Hand-over note: visit to the teaching-equipment supplier

They sell complete laboratory courses to colleges and universities. They want a small tracked research robot platform that students drive, program and fit with their own equipment. Volume is 200 a year.

What they need:
- It runs indoors on level, hard, dry floors. It drives at 0.2 m/s or more at nominal battery voltage and turns on the spot, both with 0.5 kg of student equipment aboard. That equipment must be easy to screw or tie on.
- It runs for 1 hour on a charge.
- It is stored in existing lockers, in compartments 280 mm deep, 230 mm wide and 280 mm high. Aerials may be folded for this. One student carries it, so 2.5 kg at most without payload.
- The operator sees live video on the 5.8 GHz receivers the schools already own. By remote control the view goes 80° to either side, and from one side to the other within a second. Up and down (10° up, 40° down) is only set before a run.
- The on-board computer joins the school's 2.4 GHz Wi-Fi and has a wired RJ45 network port, an SD card and RS-485. Charging is from their 19 V adaptors with a 5.5 x 2.1 mm plug.
- The supervisor can cut the drives while the computer stays on.
- Power supply, drive control and computing are separate lessons and separate repairs. Each should come out without dismantling the other two.
- Students are rough. With the chassis held, it must take a 100 N push from the front on the camera, and 100 N sideways at the top of the electronics.

Our side: a general machine and sheet-metal shop with welding, printing and assembly, and regular suppliers for castings, mouldings, profiles, drives, electronics and surface treatment.

The designer's answer:

**What a lab day asks of it**

I add up about 2.2 kg for the robot, and the specification carries that in place of a first estimate of 1.9 kg. I size the drive for 2.2 + 0.5 = 2.7 kg, or 26.5 N on the floor. The two 100 N pushes are far larger than anything driving causes, so they size the camera mount and the electronics mount. The locker sets the layout.

**Three jobs stacked, not spread**

Power, drive control and computing each need a board of about 95 x 103 mm. Three boxes of 100 x 108 mm in a row would be 300 mm long, and side by side 324 mm wide; neither fits the locker. One tall housing would fit, but one cover would then open all three lessons. I stack three separate boxes, 40.5 mm apart, on the rear half of a flat deck. The front half takes the payload, beside the leads and one aerial, with the camera at the nose. Fourteen spare 4 mm holes round the deck take screws or ties.

The deck is 252 x 204 x 2 mm, laser cut from 5052 aluminium. The full weight at mid-span between the axles gives 26.5 x 167.5 / 4 = 1,110 N mm, or 8 MPa over the unpierced width.

**Tracks without road wheels**

On hard, level floors, sprung road wheels add parts and do no work. Each track is a double-sided T5 timing belt, 15 mm wide and 480 mm long, round two 29-tooth wheels: (96 - 29) x 5 / 2 = 167.5 mm between axles. The axle sits 24.85 mm up, which leaves 12 mm under a 25 mm motor. A 20-tooth wheel would leave about 5 mm.

The wheels are sawn from T5 pulley bar and turned. Pressed-in flanges keep the belt on. These are 48 mm across and clear the floor by only 0.85 mm, so the robot is not for carpet.

**Torque at the track**

One wheel turn moves the belt 145 mm, an effective radius of 23.1 mm. A track can ask no more than its grip: with friction of 0.8 and half the weight, 0.8 x 13.2 N x 23.1 mm = 0.24 N m. With belt losses I take 0.26 N m for turning on the spot. A 25 mm gearmotor with a 47:1 gearbox is rated at 0.27 N m and 103 rpm at 12 V. Its driver limits the current at 0.85 N m, so a track slips long before the motor stalls.

The wheel sits directly on the gearbox shaft through a brass hexagon hub. With the whole weight on one wheel, 14 mm out, the 4 mm shaft sees 26.5 x 14 / 6.28 = 59 MPa, and sideways grip in a turn adds up to 0.8 x 26.5 x 24.85 / 6.28 = 84 MPa. Even mild steel yields only above 200 MPa, so it is strong enough without an outer bearing; the load on the gearbox's own bearing is to be checked with its maker. Each idler runs on two 695 bearings.

**Square axles under a flat sheet**

A belt runs off if its axles are not parallel. Bent-sheet brackets lose here, because one deck screw sits only 3.5 mm inside the bracket's outer face, where the bend would be. The brackets are milled from 6061 bar. Two 5.44 mm collars on each fit 5.5 mm holes or slots in the deck, 26 mm apart: 0.06 / 26 is 0.13° of skew. The laser-cut guides are milled to that size. The idler slots give 3 mm for tension and 5 mm the other way for lifting the belt on.

**A camera that may be knocked**

A hobby servo needs no zero sensor, but a 10 N knock on the bezel, 15 mm off the axis, puts 0.15 N m into its small teeth. A NEMA 11 stepper has no gears. It slips at 0.06 N m, and a Hall switch and magnet find straight ahead again. At 300°/s it gives 0.04 N m, against about 0.01 N m from the camera lead.

The motor hangs in a bent steel bracket and carries a turned aluminium horn. Its shaft must be ordered 9 mm long, because the shaft end sets the magnet's gap. Tilt is a friction joint: a wave washer with about 60 N holds some 60 N mm, against 6 from weight and lead.

**Boxes from one profile**

Folded boxes would need separate board guides and threaded inserts. One 6063 extrusion gives board grooves, screw ports and mounting flanges together. It is sawn to 96 mm, and 600 cases a year use about 58 m of it. End panels are laser cut, so each box gets its own openings. Turned brass standoffs carry the upper two boxes by their flanges.

**Energy, heat and leads**

An 11.1 V, 3.0 Ah pack holds 33.3 Wh and sits lowest, on the power board. The 3 W computer module is cooled by an aluminium bar to the case wall, with a drop of about 8 K along the bar.

Notches in the case floors and the lower two roofs form a well of 21 x 66 mm at the rear, where the boards are notched too. Power, data and motor leads run there, and the motor harnesses go down through two grommets. Camera leads go to the front sockets in one tied bundle. The video transmitter hangs under the deck with its own aerial; the Wi-Fi aerial is on the top box.

**Putting together, getting back in**

The power box goes on first, while its nuts under the deck can be reached. Then come the drives, idlers, belts and radio, then the other two boxes. The leads are plugged in through the open rear before the rear panels close it. The camera head, aerials and front leads come last.

For service, both end panels come off, the leads are unplugged, and the board slides out forwards. The computer's wall screw must come out first. The lowest board, whose switches stand out behind it, needs 101 mm of travel, and 5 more to lift past the middle box's terminal buttons. So the deck's nose reaches 20 mm further from the axles than its tail, and the camera bracket stands out there, 115 mm ahead of the board. On an even deck it would leave 95 mm and have to come off too. Any payload in the way comes off first.

**Check against the brief**

- **Locker:** met. 264 mm long with the camera fully down, 206 mm wide, 246 mm high with aerials upright.
- **Mass, 2.5 kg:** met on the 2.2 kg tally; to be weighed.
- **Payload, 0.5 kg:** met. Twelve of the fourteen spare holes lie over the tracks, so screws there must end within 9 mm of the deck's underside.
- **Speed:** met. 103 x 11.1 / 12 = 95 rpm, or 0.23 m/s.
- **Turning on the spot:** to be tested. It asks 0.26 of 0.27 N m with the payload central. With the payload near one edge, that side's motor exceeds its rating during the turn, at about 0.31 N m, though not its 0.85 N m limit. Its maker must allow that for the length of a turn, or a stronger gearmotor is needed.
- **One hour:** 33.3 Wh / 24 W = 1.39 h with a new pack, and at 80% of that charge still 26.6 / 24 = 1.1 h. To be tested. A 2.2 Ah pack of the same cell size holds 24.4 Wh: 1.02 h when new, and too little once it has aged. At 1 A the larger pack charges in about 4 hours with the robot off, and the charger's timer is set to 5.
- **View:** met. 90° each way, 160° in 0.53 s plus ramps, 15° up and 45° down.
- **Push on the electronics:** not yet shown. Each standoff takes 25 N sideways and 49 N of pull, which gives about 41 MPa of bending in the brass and 64 MPa in a 20 mm width of flange. But if the joint opens, the stud's 2.3 mm neck sees 481 / 1.19 = 400 MPa, and C360 yields at about 310. A tightening torque that keeps it closed has to be worked out, or larger standoffs with M4 studs used: an M3 thread leaves no room for a neck that is thick enough.
- **Push on the camera:** to be tested. The camera tips back to its stop, which then takes about 520 N, and the M2.5 tilt screw about 420 N in single shear. That screw and the thin wall ahead of it are the weak places; I still have to calculate both, with the screw's bending, and enlarge them if they would yield. The motor shaft sees 100 x 26.8 / 12.3 = 218 MPa. Ahead of the idlers the deck bends with 100 x 59.3 / 136 = 44 MPa over the unpierced width.
- **Radio, ports and charging:** connectors and aerials are all there. The boards' circuits are not drawn, so RS-485, the wired network and the charger's heat are to be tested on the first boards.
- **Cutting the drives:** met. A red rocker at the rear cuts all three motors and leaves the computer on. It is not an emergency stop, and there is no bumper or range sensor.
- **Separate repair:** met. The middle board clears the level camera's back by 25 mm. The lowest has 115 mm to the camera bracket and uses 106, which leaves 9 mm for the stepper's leads to bend aside.
- **200 a year:** the processes suit it; the extrusion's minimum run is not costed.

design.py (build123d, millimetres) builds the pieces and their assembly, and ends with product, the parts list, where each made piece names the folder of its shop programs. Its other words: bodies: what moves as one, the first standing still; joins: how the copies of a body hold; joints: a tree, each at 0 in the pose drawn; holds_by: the pair that keeps a setting, or hand, or load; stops: copies that meet at the end of a range; couples: gears, screws, belts and cables; rolls: how it runs on the floor; cables: drawn only; order: each copy with the way it comes from, and how far; show: about six seconds of the product at work; along: threaded on before the wire is fixed; carries: the load of its use; yearly: how many are made in a year; spec: the ratings, loads, sizes and flows of such a product; drives: what moves each axis; tools: tool points with their payload. Part 1 of 3:

FILE: design.py
"""Tracked research robot: a deck on two timing belts, three electronics boxes and a panning camera.

The camera end is the front and lies at -x; the robot's left side lies at -y.
"""
from math import cos, dist, radians, sin, sqrt, tan

from build123d import *


# ---- Deck
DECK_L, DECK_W, DECK_T, DECK_R = 252, 204, 2, 20
DECK_X = -10  # the deck's middle: its nose reaches 20 further from the axles than its tail
DECK_TOP = 61
DECK_Z = DECK_TOP - DECK_T
M25_CLEAR, M3_CLEAR, M4_CLEAR = 2.9, 3.4, 4.5
CORNER_HOLE = 97
SIDE_HOLES_X, SIDE_HOLES_Y = (-58, -18, 22, 62), 91
NOSE_HOLE, SPARE_D = (-106, 67), 4
NOSE_PATTERN = (32, 36)
PORT, PORT_D = (-25, 76), 16
VIDEO_PORT, VIDEO_PORT_D = (-23, 31), 18
LEAD_PORT, LEAD_PORT_D = (4.5, 0), 10
HARNESS_X, HARNESS_Y, HARNESS_PORT_D = 100, 20, 16  # under the stack
GUIDE_D = 5.5  # each bracket's two outer holes or slots are milled wider, to take its collars
SLOT_AHEAD, SLOT_BEHIND = 3, 5  # the idlers' travel: ahead for tension, and 5 behind to lift a belt over the flanges

# ---- Running gear: T5 belt, toothed on both sides, on 29-tooth wheels
PITCH, TEETH, BELT_TEETH = 5, 29, 96
WHEELBASE = (BELT_TEETH - TEETH) * PITCH / 2
BELT_W, BELT_WEB, BELT_TOOTH, BELT_ROOT, BELT_TIP = 15, 1, 1.2, 2.65, 1.8
WHEEL_D, WHEEL_W, WHEEL_Y = 45.3, 16, 85.5
GAP_DEPTH, GAP_FLOOR, GAP_MOUTH = 1.4, 1.75, 2.95
AXLE_Z = WHEEL_D / 2 + BELT_WEB + BELT_TOOTH
SEAT_D, SEAT_DEPTH = 34, 3.5  # counterbore for a flange's sleeve
FLANGE_D, FLANGE_T, RECESS_D, SLEEVE_L, SLEEVE_PRESS = 48, 1.5, 31, 3.3, 0.08
LEAD_IN = 0.3
BRACKET_W, BRACKET_WEB, BRACKET_Y = 38, 3, 79.5
BRACKET_UP, BRACKET_DOWN, BRACKET_R = DECK_Z - AXLE_Z, 14, 10
BRACKET_HEAD, BRACKET_REACH = 12, 9
BRACKET_SCREWS = ((-13, 75), (0, 79), (13, 75))
BRACKET_TAP, BRACKET_DRILL = 7.5, 9
COLLARS, COLLAR_PLAY, COLLAR_H = BRACKET_SCREWS[::2], 0.06, 1.5  # they hold an axle square within 0.15 degrees
MOTOR_D, GEARBOX_L, CAN_D, CAN_L, ENCODER_L = 25, 23, 24.4, 31, 9  # 25 mm gearmotor
MOTOR_HOLES, MOTOR_BOSS_D, MOTOR_BOSS_L, MOTOR_PILOT = 17, 7, 2.5, 7.1
SHAFT_D, SHAFT_L, SHAFT_FLAT, SHAFT_FLAT_L, SHAFT_PLAY = 4, 12, 1.5, 8, 0.02
MOTOR_SOCKET_X, MOTOR_TURN = 19, 45  # a motor's socket faces its hole in the deck
HUB_AF, HUB_D, HUB_L, HUB_Y, HUB_BORE_L, HUB_SCREW_Z = 10, 11, 12, 84.5, 7.5, 2.5  # the shaft's end stops in the bore
HUB_SCREW_ANGLES = (90, 210)
POCKET_AF, POCKET_R = 10.1, 1.5
POCKET_FLOOR = HUB_Y + HUB_L - WHEEL_Y
BEARING_ID, BEARING_OD, BEARING_W, SHOULDER_D = 5, 13, 4, 11  # 695 ZZ
BEARING_SEAT = BEARING_OD - 0.01  # M7: the outer rings turn with the wheel
BEARING_Z = (SEAT_DEPTH, WHEEL_W - SEAT_DEPTH - BEARING_W)
SHIM_L = BEARING_Z[1] - BEARING_Z[0] - BEARING_W
SPACER_ID, SPACER_OD = 5.1, 7.5
SPACER_L = WHEEL_Y + SEAT_DEPTH - BRACKET_Y - BRACKET_WEB
AXLE_L, AXLE_THREAD, AXLE_HEAD_D, AXLE_HEAD_L, AXLE_KEY, AXLE_KEY_L = 28, 11, 8, 3.5, 3, 2.5
HUB_FACE_Y = WHEEL_Y + WHEEL_W - SEAT_DEPTH

# ---- Boxes. Their own frame: x from the front face, y from the middle, z from the underside
BOX_X, BOX_L, BOX_W, BOX_H, BOX_PITCH = 12, 100, 108, 39, 40.5
PANEL_T, CASE_R = 2, 2
CASE_L = BOX_L - 2 * PANEL_T
SIDE_WALL, SKIN = 2, 1.7
EAR_W, EAR_T = 134, 2
RIB_COUNT, RIB_PITCH, RIB_W, RIB_H = 17, 6, 3, 1
FLUTE_COUNT, FLUTE_PITCH, FLUTE_Z, FLUTE_R, FLUTE_DEPTH = 7, 2.5, 20, 0.7, 0.3
SCREW_Y, SCREW_Z, SCREW_PORT, SCREW_SLIT, SCREW_BOSS, SCREW_TAP = 49.5, 3.8, 2.05, 1.2, 2.5, 8
PANEL_SCREWS = [(y, z) for y in (-SCREW_Y, SCREW_Y) for z in (SCREW_Z, BOX_H - SCREW_Z)]
SINK_D = 5.6
BOARD_Z, BOARD_T, GROOVE_H, LIP, LIP_T = 8.9, 1.6, 2, 1.5, 1.5  # the RJ45's legs pass 1 above the screw port
BOARD_TOP = BOARD_Z + BOARD_T
BOARD_L, BOARD_W, BOARD_CORNER = CASE_L - 0.5, BOX_W - 2 * SIDE_WALL - 0.8, 1
WELL_L, WELL_W = 21, 66  # notches in floors and roofs: the leads run from box to box behind the boards
POST_PATTERN = (55, 123)
POSTS = [(BOX_L / 2 + i * POST_PATTERN[0] / 2, j * POST_PATTERN[1] / 2) for i in (-1, 1) for j in (-1, 1)]
POST_AF, POST_L, POST_STUD, POST_TAP, POST_DRILL = 5, BOX_PITCH - EAR_T, 9, 9, 11
POST_RELIEF_D, POST_RELIEF_L = 2.3, 1.5
SMA_AT, SMA_HOLE, SMA_D, SMA_PITCH, SMA_L = (41.5, 24.5), 6.5, 6.35, 0.706, 11  # SMA, 1/4-36
LID_PANEL, LID_PANEL_AT = (64, 33, 0.5), (44, -15)
LIGHT_BAR, LIGHT_BAR_AT = (10, 33, 4), (88, -15)
LAMPS = [(LIGHT_BAR_AT[0], LIGHT_BAR_AT[1] + k * 2 * RIB_PITCH) for k in (-1, 0, 1)]
LAMP_HOLE, PIPE_GAP = 2.5, 1.6
REAR_LAMP_X, REAR_LAMP_HOLE, POWER_LAMP_Y, CHARGE_LAMP_Y, RUN_LAMP_Y = 95, 3, -24.5, -15.3, -35
VENT, VENT_COUNT, VENT_PITCH, VENT_Z = (2, 12), 9, 6, 26  # at the top of the well

# ---- Sockets: (ways, pitch, width, height, depth), and where they sit across a box
PH3, PH6 = (3, 2, 7.9, 4.8, 7.6), (6, 2, 13.9, 4.8, 7.6)  # JST PH
XH3, XH4, XH6 = (3, 2.5, 9.9, 6.1, 11.5), (4, 2.5, 12.4, 6.1, 11.5), (6, 2.5, 17.4, 6.1, 11.5)  # JST XH
VH3, VH4 = (3, 3.96, 11.8, 8.5, 10.9), (4, 3.96, 15.8, 8.5, 15.4)  # JST VH, upright and side entry
VH_POST, VH_POST_L, VH_POST_Z, VH_ROW, VH_WAFER, VH_BODY = 1.14, 7.7, 4.8, 13.4, 3.2, 6.8
VH_PLUG_OUT, VH_PLUG_H, VH_CATCH_X, VH_CATCH = 5.6, 10.5, 4.5, 0.6  # JST VHR housing with its latch
SOCKET_WALL, SOCKET_DEEP, PLUG_OUT, OPENING_PLAY, TAIL = 0.7, 5, 3, 0.4, 3.2
CONTACT_GRIP = 0.04  # a contact spring closes this much further than its pin lets it
RJ45, RJ45_Y = (16, 13.5, 21.3), 41
CARD_SOCKET, CARD_Y, CARD_X, CARD, CARD_OUT, CARD_PUSH = (28.7, 2.9, 29), 17, 2.5, (24, 2.1, 32), 3, 1.5  # SD, push-push
EJECTOR_W = 1.1  # by this the socket is wider on its left
CARD_Z = BOARD_TOP + CARD_SOCKET[1] / 2
CARD_SLOT, CARD_SLOT_R, FUNNEL_DEPTH, FUNNEL_ANGLE = (24.6, 2.7), 0.5, 1.4, 60  # the opening narrows to the card's size
TERMINAL, TERMINAL_PITCH, TERMINALS_Y = (8.4, 13.5, 14.4), 3.5, (-33.5, -43.5)
LEVER, LEVER_OUT, LEVER_STROKE, LEVER_PIN_X = (3.3, 3.4, 8), 3, 2.5, 3.5  # pushed straight in, they open the clamps
LOW_SOCKETS_Y = (-3.5, -12.5, -21.5)
VIDEO_Y, CAMERA_Y, SENSE_Y = 13, 1, -13
USB, USB_Y, MICRO_USB, MICRO_USB_Y = (13.2, 5.8, 14), (1.5, 17), (7.6, 2.8, 6), -15
REAR_X, POWER_Y, LINK_Y = 80, (7, 0), (38, 16)  # sockets that face the well, on the lower and the upper board

# ---- Inside the boxes
PILLAR_L, PILLAR_AF = 11, 5
UPPER_Z = BOARD_TOP + PILLAR_L
UPPER_TOP = UPPER_Z + BOARD_T
HEAD_BOARD, HEAD_PILLARS, HEAD_HEADER = (34, 50, 1), ((17, -20), (17, 22)), (30, 1)
COMPUTER, COMPUTER_HEADER = (64, 54, 3), (57, 3)
CHIP_AT, CHIP, CHIP_H, PAD_T, PAD_SQUEEZE, RADIO_AT = (40, 3), 15, 1.2, 1, 0.2, (56, -15)
BLOCK_H, BLOCK_SPAN, BLOCK_FOOT, BLOCK_TAP, BLOCK_DRILL = 8, 46, 8, 5.5, 7
BLOCK_ENDS = (-(BLOCK_SPAN + BLOCK_FOOT) / 2, BOX_W / 2 - SIDE_WALL - CHIP_AT[1])
BLOCK_RECESS = CHIP_H + PAD_T - PAD_SQUEEZE
WALL_SCREW = (CHIP_AT[0], UPPER_TOP + BLOCK_H / 2)
COMPUTER_PILLARS = ((14, -20), (62, 26), *[(CHIP_AT[0], CHIP_AT[1] + k * BLOCK_SPAN / 2) for k in (-1, 1)])
HEADER_PITCH, HEADER_PIN, HEADER_SOCKET_H, HEAD_ROWS, COMPUTER_ROWS = 2.54, 0.64, 8.5, 4, 13
PACK, PACK_X, PACK_PAD, PACK_PAD_FREE = (56, 69, 19), 33, 2, 3  # the straps squeeze the foam by a third
STRAP_W, STRAP_T, STRAPS_X, STRAP_SLOT = 3.6, 1, (19, 47), 2
BATTERY_SOCKET = (68, -36)
ROCKER, ROCKER_BEZEL, ROCKERS_Y = (19, 12.7, 11), (21, 15), (-38.5, 38.5)  # main switch and motor stop
JACK, JACK_AXIS, JACK_Y = (9, 11, 14.4), 6.5, -7.5  # for a 5.5 x 2.1 plug
HARNESS_SLOT, HARNESS_SLOT_X, MOTION_NOTCH, CARRIER_NOTCH = 5.5, 88, 60, 20

# ---- Video transmitter under the deck
RADIO_PILLARS = ((-43, -35), (-13, -35), (-11, 12))
RADIO_T, RADIO_X, RADIO_Y = 1.5, (-48, -6), (-84, 42)
RADIO_Z = DECK_Z - PILLAR_L - RADIO_T
SENDER, SENDER_AT, SENDER_HOLES, SENDER_PLUG_OUT = (29, 50, 9), (-31, 14), 36, 8
COAX_SLOT, COAX_SLOT_AT = (18, 6), (-28, -24)
WHIP_AT = (-23.5, -79)
COUPLER, COUPLER_AT = (9, 18, 6), (-2, 49)

# ---- The tied hank of leads in front of the stack
HANK_AT, HANK_LEAN = (-16, -4, DECK_TOP + 27), 16
WRAP, WRAP_T = (7.4, 15, 15), 1.5

# ---- Antennas: (coupling, neck and knuckle diameters, length to the hinge)
SIDE_ANTENNA, SIDE_BLADE = (9.5, 9, 9.4, 26), ((36, 4.7), (50, 3.4), (77, 3.2))
SIDE_RINGS, RING_PITCH, RING_W = 18, 2, 0.6
DECK_ANTENNA, DECK_BLADE = (8.4, 6.5, 6.5, 22.5), ((4, 3.25), (4.5, 2.5), (66.5, 2.5))
SMA_MATE = 6  # an antenna is screwed on until it seats on the jack's end
ANTENNA_Z, SMA_WASHER = SMA_L - SMA_MATE, (6.5, 10, 0.5)

# ---- Camera head
PAN_X, PAN_RANGE = -116, 90  # far enough ahead for the power board to slide out behind the pan bracket
HAT_L, HAT_W, HAT_H, HAT_T, HAT_R, HAT_SPAN, HAT_CORNER = 30, 33, 33.5, 2, 1, 61, 4
HAT_SCREWS = (21, 51)
SERVO_W, SERVO_L, SERVO_HOLES, SERVO_PILOT, SERVO_PILOT_L = 28, 31, 23, 22, 2  # the pan drive is a NEMA 11 stepper
SERVO_SHAFT, SERVO_SHAFT_L, SERVO_FLAT, PILOT_PLAY = 5, 9, 2, 0.3
SERVO_SHAFT_PLUS, SERVO_FLAT_L = 0.5, 6  # the shaft is ordered short, because its end sets the magnet's gap over the centre sensor
SERVO_TAP, SERVO_SCREW_L = 2.5, 4  # the NEMA 11 face's M2.5 holes are blind, and its screws end short of their floors
SERVO_Z = DECK_TOP + HAT_H - HAT_T
HORN_D, HORN_T, HORN_HUB_D, HORN_HUB_L = 26, 4.6, 12, 5.5
HORN_BORE_L, HORN_REAMED, HORN_SCREW_Z = 7, 6.5, 2.7  # the shaft's end stops where the reamer does
HORN_Z = SERVO_Z + SERVO_SHAFT_L - HORN_REAMED
MAGNET_X, MAGNET_D, MAGNET_T = 10.5, 3, 2
SENSOR, SENSOR_X = (3.4, 8, 5), 13.2  # about 11 mT reach it as the magnet passes
TILT_X, TILT_UP, TILT_DOWN = -10.5, 15, 45  # a little further up, the camera's back would meet the horn
TILT_Z = HORN_HUB_L + HORN_T / 2
# The tilt's friction: a wave washer presses the foot between two nylon washers with about 60 N, which holds 60 N mm; weight and lead ask about 6
WASHER, WAVE_GAP = (2.7, 6, 0.5), 0.6
FORK_W, FORK_R, CROTCH, TOE, TILT_HOLE = 12.4, 2.5, 5, 4, 2.6
TONGUE_Y, NUT_SHOULDER = (-0.5, 3.5), 2.6  # foot and tongue lie side by side; the far shoulder keeps the nut from turning
FOOT_Y = (-FORK_W / 2, TONGUE_Y[0] - WASHER[2])
RELIEF = 0.6  # the cutter runs into each shoulder's corner
SHOULDER_X = TILT_X + (FORK_R + HORN_T / 2 * sin(radians(TILT_UP))) / cos(radians(TILT_UP))
HEEL = TILT_DOWN - TILT_UP
HEEL_Z = -FORK_R * tan(radians(HEEL / 2))
LENS_UP, RING_X, RING_D, RING_BORE, NECK_R, FORK_STEP = 16.5, -0.2, 23.5, 18.6, 3.5, 4.7
RING_T = FORK_R - RING_X
O_RING_BORE, O_RING_CORD, GLAND_D, GLAND_L = 18, 1, 19.9, 1.4  # behind the bezel, squeezed by a fifth, it keeps the camera from rolling
BEZEL_D, BEZEL_L, CAMERA_D, CAMERA_WAIST, CAMERA_L, CAMERA_STEP, LENS_D = 23, 4.5, 18.3, 16.6, 16, 8, 10

UP = (Align.CENTER, Align.CENTER, Align.MIN)
DOWN = (Align.CENTER, Align.CENTER, Align.MAX)
BACK = (Align.MIN, Align.CENTER, Align.MIN)


def turned(points):
    """A half section of (radius, z) points, to revolve about z."""
    with BuildSketch(Plane.XZ) as section:
        Polygon(*points, align=None)
    return section.sketch


def hexagon(across, z=0):
    with BuildSketch(Plane.XY.offset(z)) as section:
        RegularPolygon(across / 2, 6, major_radius=False)
    return section.sketch


def point(d):
    """Height of a 118 degree drill's point."""
    return d / 2 / tan(radians(59))


# ======================================================================= Deck and running gear

def bracket_holes(screws, d):
    """The motor brackets' holes and the idler brackets' slots."""
    with BuildSketch() as holes:
        for side in (-1, 1):
            with Locations(*[(WHEELBASE / 2 + x, side * y) for x, y in screws]):
                Circle(d / 2)
            with Locations(*[(x - WHEELBASE / 2 + (SLOT_BEHIND - SLOT_AHEAD) / 2, side * y) for x, y in screws]):
                SlotCenterToCenter(SLOT_AHEAD + SLOT_BEHIND, d)
    return holes.sketch


def deck_outline():
    with BuildSketch() as deck:
        with Locations((DECK_X, 0)):
            RectangleRounded(DECK_L, DECK_W, DECK_R)
        with GridLocations(2 * CORNER_HOLE, 2 * CORNER_HOLE, 2, 2):
            Circle(SPARE_D / 2, mode=Mode.SUBTRACT)
        for side in (-1, 1):
            with Locations((NOSE_HOLE[0], side * NOSE_HOLE[1]), *[(x, side * SIDE_HOLES_Y) for x in SIDE_HOLES_X]):
                Circle(SPARE_D / 2, mode=Mode.SUBTRACT)
            with Locations((PORT[0], side * PORT[1])):
                Circle(PORT_D / 2, mode=Mode.SUBTRACT)
            with Locations((HARNESS_X, side * HARNESS_Y)):
                Circle(HARNESS_PORT_D / 2, mode=Mode.SUBTRACT)
        add(bracket_holes(BRACKET_SCREWS, M4_CLEAR), mode=Mode.SUBTRACT)
        with Locations((PAN_X, 0)):
            with GridLocations(*HAT_SCREWS, 2, 2):
                Circle(M3_CLEAR / 2, mode=Mode.SUBTRACT)
            with GridLocations(*NOSE_PATTERN, 2, 2):
                Circle(M3_CLEAR / 2, mode=Mode.SUBTRACT)
        with Locations(*[(BOX_X + x, y) for x, y in POSTS]):
            Circle(M3_CLEAR / 2, mode=Mode.SUBTRACT)
        with Locations(*RADIO_PILLARS):
            Circle(M25_CLEAR / 2, mode=Mode.SUBTRACT)
        with Locations(VIDEO_PORT):
            Circle(VIDEO_PORT_D / 2, mode=Mode.SUBTRACT)
        with Locations(LEAD_PORT):
            Circle(LEAD_PORT_D / 2, mode=Mode.SUBTRACT)
    return deck.sketch


def make_deck():
    with BuildPart() as deck:
        extrude(deck_outline(), DECK_T)
        extrude(bracket_holes(COLLARS, GUIDE_D), DECK_T, mode=Mode.SUBTRACT)
    return deck.part


def bracket_outline(top=BRACKET_UP):
    with BuildSketch() as web:
        with Locations((0, -BRACKET_DOWN)):
            Rectangle(BRACKET_W, top + BRACKET_DOWN, align=(Align.CENTER, Align.MIN))
        fillet(web.vertices().group_by(Axis.Y)[0], BRACKET_R)
    return web.sketch


def bracket(holes):
    """A wheel bracket about its axle: z outward from the web's inner face, y up."""
    with BuildPart() as block:
        with BuildSketch():
            add(bracket_outline())
            for x, y, d in holes:
                with Locations((x, y)):
                    Circle(d / 2, mode=Mode.SUBTRACT)
        extrude(amount=BRACKET_WEB)
        with Locations((0, BRACKET_UP, 0)):
            Box(BRACKET_W, BRACKET_HEAD, BRACKET_REACH, align=(Align.CENTER, Align.MAX, Align.MAX))
        with Locations(*[Plane((x, BRACKET_UP, y - BRACKET_Y), z_dir=(0, 1, 0)) for x, y in COLLARS]):
            Cylinder((GUIDE_D - COLLAR_PLAY) / 2, COLLAR_H, align=UP)
        chamfer(block.edges().group_by(Axis.Y)[-1], LEAD_IN)
        core = 3.3  # M4
        for x, y in BRACKET_SCREWS:
            with Locations(Plane((x, BRACKET_UP, y - BRACKET_Y), z_dir=(0, 1, 0))):
                Cylinder(2, 2 * BRACKET_TAP, mode=Mode.SUBTRACT)
                Cylinder(core / 2, BRACKET_DRILL, align=DOWN, mode=Mode.SUBTRACT)
                with Locations((0, 0, -BRACKET_DRILL)):
                    Cone(0, core / 2, point(core), align=DOWN, mode=Mode.SUBTRACT)
    return block.part


# Two of the four screw holes serve on the left, and the other two on the right
MOTOR_BRACKET_HOLES = ((0, 0, MOTOR_PILOT), *[(at.position.X, at.position.Y, M3_CLEAR) for at in PolarLocations(MOTOR_HOLES / 2, 4, MOTOR_TURN)])
IDLER_BRACKET_HOLES = ((0, 0, SPACER_ID),)


def make_motor_bracket():
    return bracket(MOTOR_BRACKET_HOLES)


def make_idler_bracket():
    return bracket(IDLER_BRACKET_HOLES)


def pulley_section():
    """T5 pulley bar, which both kinds of wheel are cut from; a gap faces +x."""
    with BuildSketch() as section:
        Circle(WHEEL_D / 2)
        with PolarLocations(WHEEL_D / 2, TEETH):
            Polygon((-GAP_DEPTH, GAP_FLOOR / 2), (-GAP_DEPTH, -GAP_FLOOR / 2), (0, -GAP_MOUTH / 2), (0, GAP_MOUTH / 2), align=None, mode=Mode.SUBTRACT)
    return section.sketch


def toothed_rim():
    """A wheel with its two flange seats, z outward from its inner face."""
    with BuildPart() as rim:
        extrude(pulley_section(), WHEEL_W)
        for face, way in ((0, 1), (WHEEL_W, -1)):
            seat = [(0, 0), (SEAT_D / 2 + LEAD_IN, 0), (SEAT_D / 2, LEAD_IN), (SEAT_D / 2, SEAT_DEPTH), (0, SEAT_DEPTH)]
            revolve(turned([(x, face + way * z) for x, z in seat]), Axis.Z, mode=Mode.SUBTRACT)
    return rim.part


def hub_pocket():
    with BuildSketch() as pocket:  # takes the hub's hexagon
        RegularPolygon(POCKET_AF / 2, 6, major_radius=False)
        fillet(pocket.vertices(), POCKET_R)
    return pocket.sketch


def make_drive_wheel():
    with BuildPart() as wheel:
        add(toothed_rim())
        extrude(hub_pocket(), POCKET_FLOOR, mode=Mode.SUBTRACT)
        Cylinder(M3_CLEAR / 2, WHEEL_W, align=UP, mode=Mode.SUBTRACT)
    return wheel.part


def make_idler_wheel():
    r, inner, outer = BEARING_SEAT / 2, BEARING_Z[0], BEARING_Z[1] + BEARING_W
    with BuildPart() as wheel:
        add(toothed_rim())
        revolve(turned([(0, inner), (r + LEAD_IN, inner), (r, inner + LEAD_IN), (r, inner + BEARING_W), (SHOULDER_D / 2, inner + BEARING_W),
                        (SHOULDER_D / 2, BEARING_Z[1]), (r, BEARING_Z[1]), (r, outer - LEAD_IN), (r + LEAD_IN, outer), (0, outer)]), Axis.Z, mode=Mode.SUBTRACT)
    return wheel.part


def make_wheel_flange():
    """The face z = 0 lies on the wheel; the sleeve below it is pressed in."""
    sleeve = (SEAT_D + SLEEVE_PRESS) / 2
    with BuildPart() as flange:
        revolve(turned([(RECESS_D / 2, -SLEEVE_L), (sleeve - LEAD_IN, -SLEEVE_L), (sleeve, LEAD_IN - SLEEVE_L), (sleeve, 0), (FLANGE_D / 2 - LEAD_IN, 0),
                        (FLANGE_D / 2, LEAD_IN), (FLANGE_D / 2, FLANGE_T), (RECESS_D / 2, FLANGE_T)]), Axis.Z)
    return flange.part


def make_drive_hub():
    with BuildPart() as hub:
        extrude(hexagon(HUB_AF), HUB_L)
        revolve(turned([(0, 0), (HUB_D / 2, 0), (HUB_D / 2, HUB_L - 2 * LEAD_IN), (HUB_D / 2 - 2 * LEAD_IN, HUB_L), (0, HUB_L)]), Axis.Z, mode=Mode.INTERSECT)
        revolve(turned([(0, 0), (SHAFT_D / 2 + LEAD_IN, 0), (SHAFT_D / 2, LEAD_IN), (SHAFT_D / 2, HUB_BORE_L), (1.5, HUB_BORE_L + point(1)), (1.5, HUB_L), (0, HUB_L)]), Axis.Z, mode=Mode.SUBTRACT)
        for angle in HUB_SCREW_ANGLES:
            with Locations(Pos(0, 0, HUB_SCREW_Z) * Rot(0, 0, angle) * Rot(0, 90, 0)):
                Cylinder(1.5, HUB_D, align=UP, mode=Mode.SUBTRACT)
    return hub.part


def make_idler_axle():
    """The head bears at z = 0; the far end is threaded M5."""
    r, head = BEARING_ID / 2, AXLE_HEAD_D / 2
    with BuildPart() as axle:
        revolve(turned([(0, -AXLE_L), (r - 0.5, -AXLE_L), (r, 0.5 - AXLE_L), (r, 0), (head, 0), (head, AXLE_HEAD_L - LEAD_IN), (head - LEAD_IN, AXLE_HEAD_L), (0, AXLE_HEAD_L)]), Axis.Z)
        revolve(turned([(0, AXLE_HEAD_L), (AXLE_KEY / 2, AXLE_HEAD_L), (AXLE_KEY / 2, 0.5), (0, 0.5 - point(AXLE_KEY))]), Axis.Z, mode=Mode.SUBTRACT)
        extrude(hexagon(AXLE_KEY, AXLE_HEAD_L), -AXLE_KEY_L, mode=Mode.SUBTRACT)
    return axle.part


def ring(bore, outside, length):
    with BuildPart() as sleeve:
        Cylinder(outside / 2, length, align=UP)
        Cylinder(bore / 2, length, align=UP, mode=Mode.SUBTRACT)
    return sleeve.part


def make_idler_spacer():
    return ring(SPACER_ID, SPACER_OD, SPACER_L)


def make_bearing_shim():
    return ring(SPACER_ID, SPACER_OD, SHIM_L)


def make_bearing_inner_ring():
    return ring(BEARING_ID, 7.6, BEARING_W)


def make_bearing_outer_ring():
    with BuildPart() as outer:
        add(ring(8.1, BEARING_OD, BEARING_W))
        chamfer(outer.edges().filter_by(GeomType.CIRCLE).group_by(SortBy.RADIUS)[-1], 0.3)
    return outer.part


def make_track_belt():
    inner, outer, half = WHEEL_D / 2, WHEEL_D / 2 + BELT_WEB, WHEELBASE / 2
    straight = [Pos(PITCH * k, 0) * Rot(0, 0, 90) for k in range(-int(half / PITCH), int(half / PITCH) + 1)]
    wrapped = [Pos(half, 0) * Rot(0, 0, 360 * k / TEETH) for k in range(-(TEETH // 4), TEETH // 4 + 1)]
    tooth = [(inner - BELT_TOOTH, -BELT_TIP / 2), (inner, -BELT_ROOT / 2), (outer - 0.1, -BELT_ROOT / 2), (outer + BELT_TOOTH, -BELT_TIP / 2)]
    with BuildPart() as belt:
        with BuildSketch():
            SlotCenterToCenter(WHEELBASE, 2 * outer)
            SlotCenterToCenter(WHEELBASE, 2 * inner, mode=Mode.SUBTRACT)
            with Locations(*[Rot(0, 0, turn) * place for turn in (0, 180) for place in straight + wrapped]):
                Polygon(*tooth, *[(x, -y) for x, y in reversed(tooth)], align=None)
        extrude(amount=BELT_W)
    return belt.part


def make_gearmotor():
    """Gearbox, motor can and encoder board; the mounting face is z = 0."""
    back = -GEARBOX_L - CAN_L
    with BuildPart() as motor:
        revolve(turned([(0, MOTOR_BOSS_L), (MOTOR_BOSS_D / 2, MOTOR_BOSS_L), (MOTOR_BOSS_D / 2, 0), (MOTOR_D / 2, 0), (MOTOR_D / 2, -GEARBOX_L), (CAN_D / 2, -GEARBOX_L),
                        (CAN_D / 2, back), (4, back), (4, back - 1.5), (CAN_D / 2, back - 1.5), (CAN_D / 2, back - 3.1), (2, back - 3.1), (2, back - 5), (7, back - 5),
                        (7, back - ENCODER_L), (0, back - ENCODER_L)]), Axis.Z)
        with Locations((MOTOR_SOCKET_X, 0, back - 1.5)):
            Box(10, PH6[2], 1.6, align=(Align.MAX, Align.CENTER, Align.MAX))
        with Locations(Pos(MOTOR_SOCKET_X, 0, back - 3.1) * Rot(0, 180, 0)):
            add(socket(PH6))
        with Locations((0, 0, -8)):
            Cylinder(SHAFT_D / 2 + SHAFT_PLAY, 20, align=UP, mode=Mode.SUBTRACT)
        with GridLocations(MOTOR_HOLES, 0, 2, 1):
            Cylinder(1.5, 4, align=DOWN, mode=Mode.SUBTRACT)
    return motor.part


def flatted_shaft(d, length, flat, flat_length):
    with BuildPart() as shaft:
        r = (d - SHAFT_PLAY) / 2
        revolve(turned([(0, -8), (r, -8), (r, length - LEAD_IN), (r - LEAD_IN, length), (0, length)]), Axis.Z)
        with Locations((flat, 0, length - flat_length)):
            Box(d, d, flat_length, align=BACK, mode=Mode.SUBTRACT)
    return shaft.part


def make_gearmotor_shaft():
    return flatted_shaft(SHAFT_D, SHAFT_L, SHAFT_FLAT, SHAFT_FLAT_L)


# ======================================================================= Boxes

def case_section():
    """The extrusion, across (y) and up (z): ribbed roof, fluted sides, ears, screw ports and board grooves."""
    inside = BOX_W / 2 - SIDE_WALL
    with BuildSketch() as room:
        with Locations((0, BOX_H / 2)):
            Rectangle(2 * inside, BOX_H - 2 * SKIN)
        for y, z in PANEL_SCREWS:
            with Locations((y + (SCREW_BOSS if y > 0 else -SCREW_BOSS), z + (SCREW_BOSS if z > BOX_H / 2 else -SCREW_BOSS))):
                RectangleRounded(4 * SCREW_BOSS, 4 * SCREW_BOSS, 1, mode=Mode.SUBTRACT)
        for z in (BOARD_Z - LIP_T / 2, BOARD_Z + GROOVE_H + LIP_T / 2):
            with Locations((-inside, z), (inside, z)):
                RectangleRounded(2 * LIP, LIP_T, 0.4, mode=Mode.SUBTRACT)
        for y, z in PANEL_SCREWS:
            with Locations((y, z)):
                Circle(SCREW_PORT / 2)
                Rectangle(2 * SCREW_BOSS, SCREW_SLIT, align=(Align.MAX if y > 0 else Align.MIN, Align.CENTER))
    with BuildSketch() as section:
        Rectangle(BOX_W, BOX_H, align=(Align.CENTER, Align.MIN))
        fillet(section.vertices().group_by(Axis.Y)[-1], CASE_R)
        RectangleRounded(EAR_W, EAR_T, 0.5, align=(Align.CENTER, Align.MIN))
        fillet([v for v in section.vertices() if abs(abs(v.X) - BOX_W / 2) + abs(v.Y - EAR_T) < 0.01], 1)
        with Locations((0, BOX_H + RIB_H / 2)):
            with GridLocations(RIB_PITCH, 0, RIB_COUNT, 1):
                Trapezoid(RIB_W, RIB_H, 70)
        with Locations(*[(side * (BOX_W / 2 + FLUTE_R - FLUTE_DEPTH), FLUTE_Z + k * FLUTE_PITCH) for side in (-1, 1) for k in range(FLUTE_COUNT)]):
            Circle(FLUTE_R, mode=Mode.SUBTRACT)
        add(room.sketch, mode=Mode.SUBTRACT)
    return section.sketch


def box_case(well_height):
    """The well's notch rises from the underside to the given height."""
    with BuildPart() as case:
        with BuildSketch(Plane.YZ.offset(PANEL_T)):
            add(case_section())
        extrude(amount=CASE_L)
        with Locations(*POSTS):
            Cylinder(M3_CLEAR / 2, EAR_T, align=UP, mode=Mode.SUBTRACT)
        for x in (PANEL_T, BOX_L - PANEL_T - SCREW_TAP):
            with BuildSketch(Plane.YZ.offset(x)):
                with Locations(*PANEL_SCREWS):
                    Circle(1.25)  # M2.5
            extrude(amount=SCREW_TAP, mode=Mode.SUBTRACT)
        with Locations((BOX_L - PANEL_T - WELL_L, 0, 0)):
            Box(WELL_L, WELL_W, well_height, align=BACK, mode=Mode.SUBTRACT)
    return case.part


def make_case():
    return box_case(BOX_H + RIB_H)


def make_top_case():
    with BuildPart() as case:
        add(box_case(SKIN))
        with BuildSketch(Plane.XZ.offset(BOX_W / 2)):
            with Locations(SMA_AT):
                Circle(SMA_HOLE / 2)
        extrude(amount=-SIDE_WALL, mode=Mode.SUBTRACT)
        with BuildSketch(Plane.XZ.offset(-BOX_W / 2)):
            with Locations(WALL_SCREW):
                Circle(M3_CLEAR / 2)
        extrude(amount=SIDE_WALL, mode=Mode.SUBTRACT)
        with Locations(*[(x, y, BOX_H - SKIN) for x, y in LAMPS]):
            Cylinder(LAMP_HOLE / 2, SKIN + RIB_H, align=UP, mode=Mode.SUBTRACT)
    return case.part


def opening(ys, width, height, z=BOARD_TOP):
    """One window round a row of sockets that stand on height z: (y, z, width, height)."""
    return (min(ys) + max(ys)) / 2, z + height / 2, max(ys) - min(ys) + width + 2 * OPENING_PLAY, height + 2 * OPENING_PLAY


def panel_outline(windows=(), holes=(), slots=()):
    """An end panel across (y) and up (z), without its screw holes."""
    with BuildSketch() as plate:
        Rectangle(BOX_W, BOX_H, align=(Align.CENTER, Align.MIN))
        fillet(plate.vertices().group_by(Axis.Y)[-1], CASE_R)
        for y, z, width, height in windows:
            with Locations((y, z)):
                Rectangle(width, height, mode=Mode.SUBTRACT)
        for y, z, d in holes:
            with Locations((y, z)):
                Circle(d / 2, mode=Mode.SUBTRACT)
        for y, z, width, height in slots:
            with Locations((y, z)):
                RectangleRounded(width, height, CARD_SLOT_R, mode=Mode.SUBTRACT)
    return plate.sketch


def panel(outline, outside):
    """The panel lies from x = 0 to its thickness; outside is -1 at the front and 1 at the rear."""
    with BuildPart() as plate:
        with BuildSketch(Plane.YZ):
            add(outline)
        extrude(amount=PANEL_T)
        with Locations(*[Plane((PANEL_T * (outside > 0), y, z), z_dir=(outside, 0, 0)) for y, z in PANEL_SCREWS]):
            CounterSinkHole(M25_CLEAR / 2, SINK_D / 2, counter_sink_angle=90)
    return plate.part


LOW_ROW = [opening(LOW_SOCKETS_Y, *PH3[2:4]), opening(TERMINALS_Y, *TERMINAL[:2])]
LAMP_WINDOWS = [(y, BOARD_TOP + REAR_LAMP_HOLE / 2, REAR_LAMP_HOLE) for y in (POWER_LAMP_Y, CHARGE_LAMP_Y, RUN_LAMP_Y)]
PANELS = {  # the front panels are brushed along their length before they are anodised
    "power front": ([], []),
    "motion front": (LOW_ROW + [opening((VIDEO_Y, CAMERA_Y, SENSE_Y - (XH4[2] - XH3[2]) / 2), *XH3[2:4], UPPER_TOP)], []),
    "computer front": (LOW_ROW + [opening([RJ45_Y], *RJ45[:2]), opening(USB_Y, *USB[:2], UPPER_TOP), opening([MICRO_USB_Y], *MICRO_USB[:2], UPPER_TOP)], [], [(CARD_Y, CARD_Z, *CARD_SLOT)]),
    "power rear": ([opening([JACK_Y], *JACK[:2])] + [opening([y], *ROCKER_BEZEL, BOARD_TOP + (ROCKER[1] - ROCKER_BEZEL[1]) / 2) for y in ROCKERS_Y], LAMP_WINDOWS[:2]),
    "motion rear": ([], LAMP_WINDOWS[2:]),
    "computer rear": ([], [], [((k - VENT_COUNT // 2) * VENT_PITCH, VENT_Z, *VENT) for k in range(VENT_COUNT)]),
}


def make_power_front_panel():
    return panel(panel_outline(*PANELS["power front"]), -1)


def make_motion_front_panel():
    return panel(panel_outline(*PANELS["motion front"]), -1)


def make_computer_front_panel():
    flare = FUNNEL_DEPTH * tan(radians(FUNNEL_ANGLE))
    with BuildPart() as plate:
        add(panel(panel_outline(*PANELS["computer front"]), -1))
        with BuildSketch(Plane.YZ):  # the funnel that leads the card into its slot
            with Locations((CARD_Y, CARD_Z)):
                RectangleRounded(CARD_SLOT[0] + 2 * flare, CARD_SLOT[1] + 2 * flare, CARD_SLOT_R + flare)
        extrude(amount=FUNNEL_DEPTH, taper=FUNNEL_ANGLE, mode=Mode.SUBTRACT)
    return plate.part


def make_power_rear_panel():
    return panel(panel_outline(*PANELS["power rear"]), 1)


def make_motion_rear_panel():
    return panel(panel_outline(*PANELS["motion rear"]), 1)


def make_computer_rear_panel():
    return panel(panel_outline(*PANELS["computer rear"]), 1)


def make_standoff():
    """M3 male below z = 0, M3 female at the top."""
    core, neck = 2.5, POST_RELIEF_D / 2
    with BuildPart() as post:
        extrude(hexagon(POST_AF), POST_L)
        revolve(turned([(0, -POST_STUD), (1.1, -POST_STUD), (1.5, 0.4 - POST_STUD), (1.5, -POST_RELIEF_L), (neck, -POST_RELIEF_L), (neck, 0), (0, 0)]), Axis.Z)
        bore = [(0, 0), (1.5 + LEAD_IN, 0), (1.5, LEAD_IN), (1.5, POST_TAP), (core / 2, POST_TAP), (core / 2, POST_DRILL), (0, POST_DRILL + point(core))]
        revolve(turned([(r, POST_L - depth) for r, depth in bore]), Axis.Z, mode=Mode.SUBTRACT)
    return post.part


def rounded_outline(size, radius):
    with BuildSketch() as outline:
        RectangleRounded(size[0], size[1], radius)
    return outline.sketch


def slab(size, radius):
    with BuildPart() as piece:
        extrude(rounded_outline(size, radius), size[2])
    return piece.part


def make_lid_panel():
    return slab(LID_PANEL, 1)


def make_light_bar():
    return slab(LIGHT_BAR, 1)


def make_light_pipe():
    """Hangs by its head from the roof, at z = 0, down to a lamp on the carrier board."""
    r, length = LAMP_HOLE / 2 - 0.05, BOX_H - BOARD_TOP - PIPE_GAP
    with BuildPart() as pipe:
        revolve(turned([(0, -length), (r - LEAD_IN, -length), (r, LEAD_IN - length), (r, 0), (r + 0.25, 0), (r + 0.25, RIB_H), (0, RIB_H)]), Axis.Z)
    return pipe.part


def make_battery_pad():
    return slab((*PACK[:2], PACK_PAD_FREE), 3)


def make_heat_block():
    """A bar that bridges the chip, at its origin, and is screwed down onto the pad before the tray goes in.

    Its far end slides along the case's side wall, and one screw then draws it tight against it.
    """
    core = 2.5  # M3
    with BuildPart() as block:
        with Locations((0, BLOCK_ENDS[0], 0)):
            Box(CHIP, BLOCK_ENDS[1] - BLOCK_ENDS[0], BLOCK_H, align=(Align.CENTER, Align.MIN, Align.MIN))
        Box(CHIP, BLOCK_SPAN - BLOCK_FOOT, BLOCK_RECESS, align=UP, mode=Mode.SUBTRACT)
        chamfer(block.edges().filter_by(Axis.Z).group_by(Axis.Y)[-1], 1)
        with GridLocations(0, BLOCK_SPAN, 1, 2):
            Cylinder(M25_CLEAR / 2, BLOCK_H, align=UP, mode=Mode.SUBTRACT)
        with Locations(Plane((0, BLOCK_ENDS[1], BLOCK_H / 2), z_dir=(0, 1, 0))):
            Cylinder(1.5, BLOCK_TAP, align=DOWN, mode=Mode.SUBTRACT)
            Cylinder(core / 2, BLOCK_DRILL, align=DOWN, mode=Mode.SUBTRACT)
            with Locations((0, 0, -BLOCK_DRILL)):
                Cone(0, core / 2, point(core), align=DOWN, mode=Mode.SUBTRACT)
    return block.part


def make_thermal_pad():
    return slab((CHIP, CHIP, PAD_T), 0.5)


# ======================================================================= Boards, in their box's x and y

BOARD_SIZE = (BOARD_L, BOARD_W, 0)
BOARD_X = (BOX_L - BOARD_L) / 2
STRAP_SLOTS = [(x, side * (PACK[1] + STRAP_T) / 2) for x in STRAPS_X for side in (-1, 1)]
PILLAR_HOLE = 2.7


def pin_row(x, y, count, pitch, d):
    """Holes across the board for a connector's heavy pins or pegs: (x, y, diameter)."""
    return [(x, y + (k - (count - 1) / 2) * pitch, d) for k in range(count)]


def seen_from_rear(pins, x, y):
    """The pins of a part whose mouth lies at x and y and faces the rear."""
    return [(x - depth, y - across, d) for depth, across, d in pins]


# Pins and pegs from each part's mouth
VH4_PINS = pin_row(VH_ROW, 0, *VH4[:2], 1.7)
ROCKER_PINS, ROCKER_PEGS = pin_row(15.5, 0, 2, 7, 2), pin_row(6, 0, 2, 14, 2)
JACK_PINS = [(13.75, 0, 1.6), (7.75, 0, 1.6), (10.75, -4.7, 1.6)]
RJ45_PEGS = pin_row(10.95, 0, 2, 11.43, 3.25) + pin_row(14, 0, 2, 15.5, 1.63)

POWER_PINS = (seen_from_rear(VH4_PINS, REAR_X, POWER_Y[0]) + seen_from_rear(JACK_PINS, BOX_L, JACK_Y) + pin_row(BATTERY_SOCKET[0] + VH_POST_Z - VH3[3] / 2, BATTERY_SOCKET[1], *VH3[:2], 1.7)
              + [pin for y in ROCKERS_Y for pin in seen_from_rear(ROCKER_PINS + ROCKER_PEGS, BOX_L, y)])
CARRIER_PEGS = [(x, RJ45_Y + y, d) for x, y, d in RJ45_PEGS] + pin_row(CARD_X + 5.55, CARD_Y, 2, 24.2, 1.5)
# Notches in the rear edge, for the leads in the well: (x where it begins, y, width)
POWER_NOTCHES = [(HARNESS_SLOT_X, side * HARNESS_Y, HARNESS_SLOT) for side in (-1, 1)]
MOTION_NOTCHES, CARRIER_NOTCHES = [(REAR_X, 0, MOTION_NOTCH)], [(REAR_X, LINK_Y[1], CARRIER_NOTCH)]


def board_outline(size, notches=()):
    """size: length, width, and the y of its middle. The cut corners lead it into its grooves."""
    with BuildSketch() as outline:
        with Locations((BOARD_X, size[2])):
            Rectangle(size[0], size[1], align=(Align.MIN, Align.CENTER))
        chamfer(outline.vertices(), BOARD_CORNER)
        for x, y, width in notches:
            with Locations((x, y)):
                RectangleRounded(BOX_L, width, 2, align=(Align.MIN, Align.CENTER), mode=Mode.SUBTRACT)
    return outline.sketch


def board(size, holes=(), slots=(), pins=(), notches=()):
    with BuildPart() as laminate:
        with BuildSketch():
            add(board_outline(size, notches))
            for at in holes:
                with Locations(at):
                    Circle(PILLAR_HOLE / 2, mode=Mode.SUBTRACT)
            for at in slots:
                with Locations(at):
                    SlotCenterToCenter(STRAP_W, STRAP_SLOT, mode=Mode.SUBTRACT)
            for x, y, d in pins:
                with Locations((x, y)):
                    Circle(d / 2, mode=Mode.SUBTRACT)
        extrude(amount=BOARD_T)
    return laminate.part


def make_power_board():
    return board(BOARD_SIZE, slots=STRAP_SLOTS, pins=POWER_PINS, notches=POWER_NOTCHES)


def make_motion_board():
    return board(BOARD_SIZE, HEAD_PILLARS, pins=seen_from_rear(VH4_PINS, REAR_X, POWER_Y[1]), notches=MOTION_NOTCHES)


def make_head_board():
    return board(HEAD_BOARD, HEAD_PILLARS)


def make_carrier_board():
    return board(BOARD_SIZE, COMPUTER_PILLARS, pins=CARRIER_PEGS, notches=CARRIER_NOTCHES)


def make_computer_module():
    with BuildPart() as module:
        add(board(COMPUTER, COMPUTER_PILLARS))
        with Locations((*CHIP_AT, BOARD_T)):
            Box(CHIP, CHIP, CHIP_H, align=UP)
        with Locations((CHIP_AT[0], CHIP_AT[1] + 14, BOARD_T), (CHIP_AT[0] + 14, CHIP_AT[1] + 14, BOARD_T)):  # memory and flash
            Box(11, 8, 1, align=UP)
        with Locations((*RADIO_AT, BOARD_T)):  # radio, under its shield
            Box(14, 12, 2, align=UP)
        for y, (width, height, depth) in [(y, USB) for y in USB_Y] + [(MICRO_USB_Y, MICRO_USB)]:
            with Locations((0, y, BOARD_T)):
                Box(depth, width, height, align=BACK)
            with Locations((0, y, BOARD_T + 0.35)):
                Box(depth * 0.65, width - 0.7, height - 0.7, align=BACK, mode=Mode.SUBTRACT)
            with Locations((0.6, y, BOARD_T + height * 0.52)):
                Box(depth * 0.65, width - 2, height * 0.3, align=BACK)
        with Locations((*COMPUTER_HEADER, 0)):
            add(header(COMPUTER_ROWS))
    return module.part


# ======================================================================= Sockets and plugs: the mouth is at x = 0 and faces -x

def contacts(kind, grip=0):
    ways, pitch, _, height, _ = kind
    with BuildSketch(Plane.YZ) as pins:
        with Locations((0, height / 2)):
            with GridLocations(pitch, 0, ways, 1):
                Rectangle(0.3 * pitch - grip, 0.3 * pitch - grip)
    return pins.sketch


def plug_section(kind):
    """The plug's body with the rib that keys it."""
    _, _, width, height, _ = kind
    with BuildSketch(Plane.YZ) as section:
        with Locations((0, SOCKET_WALL)):
            Rectangle(width - 2 * SOCKET_WALL, height - 2 * SOCKET_WALL, align=(Align.CENTER, Align.MIN))
            Rectangle(width / 3, height - SOCKET_WALL, align=(Align.CENTER, Align.MIN))
    return section.sketch


def socket(kind):
    _, _, width, height, depth = kind
    with BuildPart() as housing:
        Box(depth, width, height, align=BACK)
        extrude(plug_section(kind), SOCKET_DEEP, dir=(1, 0, 0), mode=Mode.SUBTRACT)
        extrude(contacts(kind).moved(Pos(1, 0, 0)), SOCKET_DEEP - 1, dir=(1, 0, 0))
    return housing.part


def plug(kind, out=PLUG_OUT):
    with BuildPart() as housing:
        extrude(plug_section(kind).moved(Pos(-out, 0, 0)), out + SOCKET_DEEP, dir=(1, 0, 0))
        extrude(contacts(kind, CONTACT_GRIP), SOCKET_DEEP, dir=(1, 0, 0), mode=Mode.SUBTRACT)
    return housing.part


def tails(pins, height=0):
    """Legs and pegs that stand in a board's holes, from a height above it."""
    with BuildPart() as legs:
        for x, y, d in pins:
            with Locations((x, y, -TAIL)):
                Cylinder(d / 2 - 0.15, TAIL + height, align=UP)
    return legs.part


def posts(kind, grip=0):
    with BuildSketch(Plane.YZ) as row:
        with Locations((0, VH_POST_Z)):
            with GridLocations(kind[1], 0, kind[0], 1):
                Rectangle(VH_POST - grip, VH_POST - grip)
    return row.sketch


def open_header(kind, post_length):
    """JST VH: bare posts in a wafer, and over them the wall that the plug's latch hooks on. The posts' tips are its mouth."""
    _, _, width, height, _ = kind
    back, thin = VH_POST_L + VH_WAFER, height - VH_CATCH - 0.1
    with BuildPart() as wafer:
        with Locations((VH_POST_L, 0, 0)):
            Box(VH_WAFER, width, VH_BODY, align=BACK)
        with BuildSketch(Plane.XZ):
            Polygon((1.5, VH_BODY), (back, VH_BODY), (back, thin), (VH_CATCH_X, thin), (VH_CATCH_X, height), (VH_CATCH_X - 1, height), (1.5, thin - 0.4), align=None)
        extrude(amount=width / 2 - 1.1, both=True)
        extrude(posts(kind), post_length, dir=(1, 0, 0))
    return wafer.part


def latching_plug(kind):
    """JST VHR: it slides over the posts; a press on the lever's tail lifts its hook off the wall."""
    _, _, width, height, _ = kind
    under, hook = height + 0.2, height - VH_CATCH
    with BuildPart() as housing:
        with Locations((-VH_PLUG_OUT, 0, 0.3)):
            Box(VH_PLUG_OUT + VH_POST_L, width, VH_BODY - 0.4, align=BACK)
        with BuildSketch(Plane.XZ):
            Polygon((-VH_PLUG_OUT, VH_PLUG_H), (-VH_PLUG_OUT, under + 0.8), (-2, under), (-2, VH_BODY - 0.1), (-1, VH_BODY - 0.1), (-1, under), (VH_CATCH_X, under), (VH_CATCH_X, hook),
                    (VH_CATCH_X + 0.8, hook), (VH_POST_L - 0.5, under + 0.2), (VH_POST_L - 0.5, under + 0.8), (-2, under + 1), align=None)
        extrude(amount=2.5, both=True)
        extrude(posts(kind, CONTACT_GRIP), VH_POST_L, dir=(1, 0, 0), mode=Mode.SUBTRACT)
    return housing.part


def make_low_socket():
    return socket(PH3)


def make_low_plug():
    return plug(PH3)


def make_motor_plug():
    return plug(PH6)


def make_video_socket():
    return socket(XH3)


def make_video_plug():
    return plug(XH3)


def make_link_socket():
    return socket(XH4)


def make_link_plug():
    return plug(XH4)


def make_harness_socket():
    return socket(XH6)


def make_harness_plug():
    return plug(XH6)


def make_power_socket():
    with BuildPart() as header:
        add(open_header(VH4, VH_ROW))
        add(tails(VH4_PINS, VH_POST_Z + 0.7))
        with Locations((VH_POST_L, 0, 0)):
            with GridLocations(0, VH4[2] - 1.2, 1, 2):  # its feet
                Box(VH4[4] - VH_POST_L, 1.2, VH_POST_Z, align=BACK)
    return header.part


def make_power_plug():
    return latching_plug(VH4)


def make_wire_socket():
    return open_header(VH3, VH3[4] + TAIL)


def make_wire_plug():
    return latching_plug(VH3)


def make_transmitter_plug():
    return plug(XH3, SENDER_PLUG_OUT)

def make_network_socket():
    width, height, depth = RJ45
    with BuildPart() as jack:
        Box(depth, width, height, align=BACK)
        with BuildSketch(Plane.YZ):  # 8P8C mouth with its latch way
            with Locations((0, 4.6)):
                Rectangle(11.9, 7, align=(Align.CENTER, Align.MIN))
                Rectangle(6.3, 1.7, align=(Align.CENTER, Align.MAX))
                Rectangle(4.1, 3, align=(Align.CENTER, Align.MAX))
        extrude(amount=14, mode=Mode.SUBTRACT)
        add(tails(RJ45_PEGS))
    return jack.part


def make_card_socket():
    """Push-push: a push latches the card, and the next one lets the socket's spring bring it out by 5."""
    width, height, depth = CARD_SOCKET
    with BuildPart() as holder:
        with Locations((0, -EJECTOR_W / 2, 0)):
            Box(depth, width, height, align=BACK)
        with Locations((0, 0, (height - CARD[1]) / 2)):
            Box(CARD[2] - CARD_OUT - CARD_X + CARD_PUSH, CARD[0] + 0.2, CARD[1] - CONTACT_GRIP, align=BACK, mode=Mode.SUBTRACT)
        chamfer(holder.faces().sort_by(Axis.X)[0].inner_wires()[0].edges(), LEAD_IN)
    return holder.part


def make_memory_card():
    with BuildPart() as card:
        Box(CARD[2], CARD[0], CARD[1], align=(Align.MAX, Align.CENTER, Align.MIN))
        chamfer(card.edges().filter_by(Axis.Z).group_by(Axis.X)[-1].sort_by(Axis.Y)[0], 4)
    return card.part


def make_terminal_block():
    width, height, depth = TERMINAL
    with BuildPart() as block:
        Box(depth, width, height, align=BACK)
        with Locations((0, 0, height - LEVER[1])):
            Box(LEVER[2] - LEVER_OUT + LEVER_STROKE, 2 * TERMINAL_PITCH + 0.1, LEVER[1], align=BACK, mode=Mode.SUBTRACT)
        with BuildSketch(Plane.YZ):
            with Locations((0, height / 2.5)):
                with GridLocations(TERMINAL_PITCH, 0, 2, 1):
                    Circle(1.1)
        extrude(amount=9, mode=Mode.SUBTRACT)
        with BuildSketch(Plane.XZ):  # the buttons' guide
            with Locations((LEVER_PIN_X + LEVER_STROKE / 2, height - LEVER[1] / 2)):
                SlotCenterToCenter(LEVER_STROKE, 1.4)
        extrude(amount=width / 2 - 0.2, both=True, mode=Mode.SUBTRACT)
    return block.part


def make_terminal_levers():
    # A block's two push buttons, drawn as one
    with BuildPart() as levers:
        Box(LEVER[2], 2 * TERMINAL_PITCH, LEVER[1], align=BACK)
        fillet(levers.edges().filter_by(Axis.Y).group_by(Axis.X)[0], 0.8)
        Box(LEVER[2] - 1, TERMINAL_PITCH - LEVER[0], LEVER[1], align=BACK, mode=Mode.SUBTRACT)
        with Locations((LEVER_OUT + LEVER_PIN_X, 0, LEVER[1] / 2)):
            Cylinder(0.7, TERMINAL[0] - 0.5, rotation=(90, 0, 0))
    return levers.part


def header(rows):
    """Two rows of pins, hanging from z = 0."""
    with BuildPart() as strip:
        Box(2 * HEADER_PITCH, rows * HEADER_PITCH, PILLAR_L - HEADER_SOCKET_H, align=DOWN)
        with GridLocations(HEADER_PITCH, HEADER_PITCH, 2, rows):
            Box(HEADER_PIN, HEADER_PIN, 8, align=DOWN)
    return strip.part


def header_socket(rows):
    with BuildPart() as strip:
        Box(2 * HEADER_PITCH, rows * HEADER_PITCH, HEADER_SOCKET_H, align=UP)
        with Locations((0, 0, HEADER_SOCKET_H)):
            with GridLocations(HEADER_PITCH, HEADER_PITCH, 2, rows):
                Box(HEADER_PIN - CONTACT_GRIP, HEADER_PIN - CONTACT_GRIP, 6.5, align=DOWN, mode=Mode.SUBTRACT)
    return strip.part


def make_head_header():
    return header(HEAD_ROWS)


def make_head_header_socket():
    return header_socket(HEAD_ROWS)


def make_computer_socket():
    return header_socket(COMPUTER_ROWS)


# ======================================================================= Supply

def make_battery_pack():
    with BuildPart() as pack:  # three 18650 cells and their protection board in a sleeve
        with BuildSketch(Plane.XZ):
            SlotOverall(PACK[0], PACK[2], align=(Align.CENTER, Align.MIN))
        extrude(amount=PACK[1] / 2, both=True)
    return pack.part


def make_battery_strap():
    """A cable tie round pack, pad and board, drawn tight and its tail cut off; z = 0 is the board's underside."""
    height = BOARD_T + PACK_PAD + PACK[2]
    with BuildPart() as tie:
        with BuildSketch(Plane.YZ):
            with Locations((0, height / 2)):
                RectangleRounded(PACK[1] + 2 * STRAP_T, height + 2 * STRAP_T, STRAP_T)
                Rectangle(PACK[1], height, mode=Mode.SUBTRACT)
        extrude(amount=STRAP_W / 2, both=True)
        with Locations((0, PACK[1] / 2, height - 6)):
            Box(6, 4.5, 5, align=(Align.CENTER, Align.MIN, Align.MIN))
    return tie.part


def make_rocker_switch():
    """It lies on the board, and its bezel stands in the panel's window."""
    width, height, depth = ROCKER
    with BuildPart() as switch:
        Box(PANEL_T + depth, width, height, align=BACK)
        with Locations((0, 0, (height - ROCKER_BEZEL[1]) / 2)):
            Box(PANEL_T, *ROCKER_BEZEL, align=BACK)
        with BuildSketch(Plane.XY.offset(height / 2)):
            Polygon((0, -8.3), (0, 8.3), (-3.1, 8.3), (-1.1, -8.3), align=None)
        extrude(amount=5, both=True)
        with Locations(*[(depth, y, height / 2) for _, y, _ in ROCKER_PINS]):
            Box(ROCKER_PINS[0][0] - depth, 1.5, 0.8, align=BACK)
        add(tails(ROCKER_PINS, height / 2 + 0.8))
        add(tails(ROCKER_PEGS))
    return switch.part


def make_charge_jack():
    width, height, depth = JACK
    with BuildPart() as jack:
        Box(3.5, width, height, align=BACK)
        Box(depth, width, JACK_AXIS, align=BACK)
        add(tails(JACK_PINS, 3))
        with Locations(Plane((0, 0, JACK_AXIS), z_dir=(1, 0, 0))):
            Cylinder(4, depth, align=UP)
            Cylinder(3.2, 9, align=UP, mode=Mode.SUBTRACT)
            with Locations((0, 0, 1.5)):
                Cylinder(1, 8, align=UP)
    return jack.part


def grommet(hole, bore):
    r = hole / 2
    with BuildPart() as eyelet:
        revolve(turned([(bore / 2, -1.5), (r + 1, -1.5), (r + 1.8, 0), (r, 0), (r, DECK_T), (r + 1.8, DECK_T), (r + 1, DECK_T + 1.2), (bore / 2, DECK_T + 1.2)]), Axis.Z)
    return eyelet.part


def make_grommet():
    return grommet(LEAD_PORT_D, 7)


def make_harness_grommet():
    return grommet(HARNESS_PORT_D, 13)


def make_cable_wrap():
    with BuildPart() as wrap:
        with BuildSketch():
            SlotOverall(WRAP[1] + 2 * WRAP_T, WRAP[0] + 2 * WRAP_T, rotation=90)
            with Locations((WRAP[0] / 2 + WRAP_T, 0)):  # where the strap's end laps over
                RectangleRounded(2 * WRAP_T, WRAP[1] - WRAP[0] + 2, 1)
            SlotOverall(WRAP[1], WRAP[0], rotation=90, mode=Mode.SUBTRACT)
        extrude(amount=WRAP[2])
        with BuildSketch(Plane.XZ.offset(WRAP[1] / 2 + 1)):  # its loose end hangs down to the deck
            Polygon((-2, 3), (2, -13), (12, -23), (16, -19), (7.5, -10), (3, 3), align=None)
        extrude(amount=WRAP_T)
    return wrap.part


def make_lead_coupler():
    # Plug and socket, drawn mated and as one
    with BuildPart() as coupler:
        Box(*COUPLER, align=DOWN)
        chamfer(coupler.edges().filter_by(Axis.Y).group_by(Axis.Z)[0], 1)
        with Locations((0, 0, -COUPLER[2])):  # the latch
            Box(3, COUPLER[1] / 2, 1.5, align=DOWN)
    return coupler.part


# ======================================================================= Radios

SENDER_SCREWS = [(SENDER_AT[0] - 6, SENDER_AT[1] + k * SENDER_HOLES / 2) for k in (-1, 1)]
SENDER_SOCKET_TOP = 13.5


def radio_plate_outline():
    with BuildSketch() as plate:
        with Locations((RADIO_X[0], RADIO_Y[0])):
            RectangleRounded(RADIO_X[1] - RADIO_X[0], RADIO_Y[1] - RADIO_Y[0], 4, align=Align.MIN)
        with Locations(*RADIO_PILLARS, *SENDER_SCREWS):
            Circle(M25_CLEAR / 2, mode=Mode.SUBTRACT)
        with Locations(WHIP_AT):
            Circle(SMA_HOLE / 2, mode=Mode.SUBTRACT)
        with Locations(COAX_SLOT_AT):
            SlotOverall(*COAX_SLOT, rotation=90, mode=Mode.SUBTRACT)
    return plate.sketch


def make_radio_plate():
    with BuildPart() as plate:
        extrude(radio_plate_outline(), RADIO_T)
    return plate.part


def upright(kind):
    """Stands a socket on its back, mouth up, with its pins in a row along x; the origin is the middle of the mouth."""
    return Rot(0, 0, 90) * Rot(0, 90, 0) * Pos(0, 0, -kind[3] / 2)
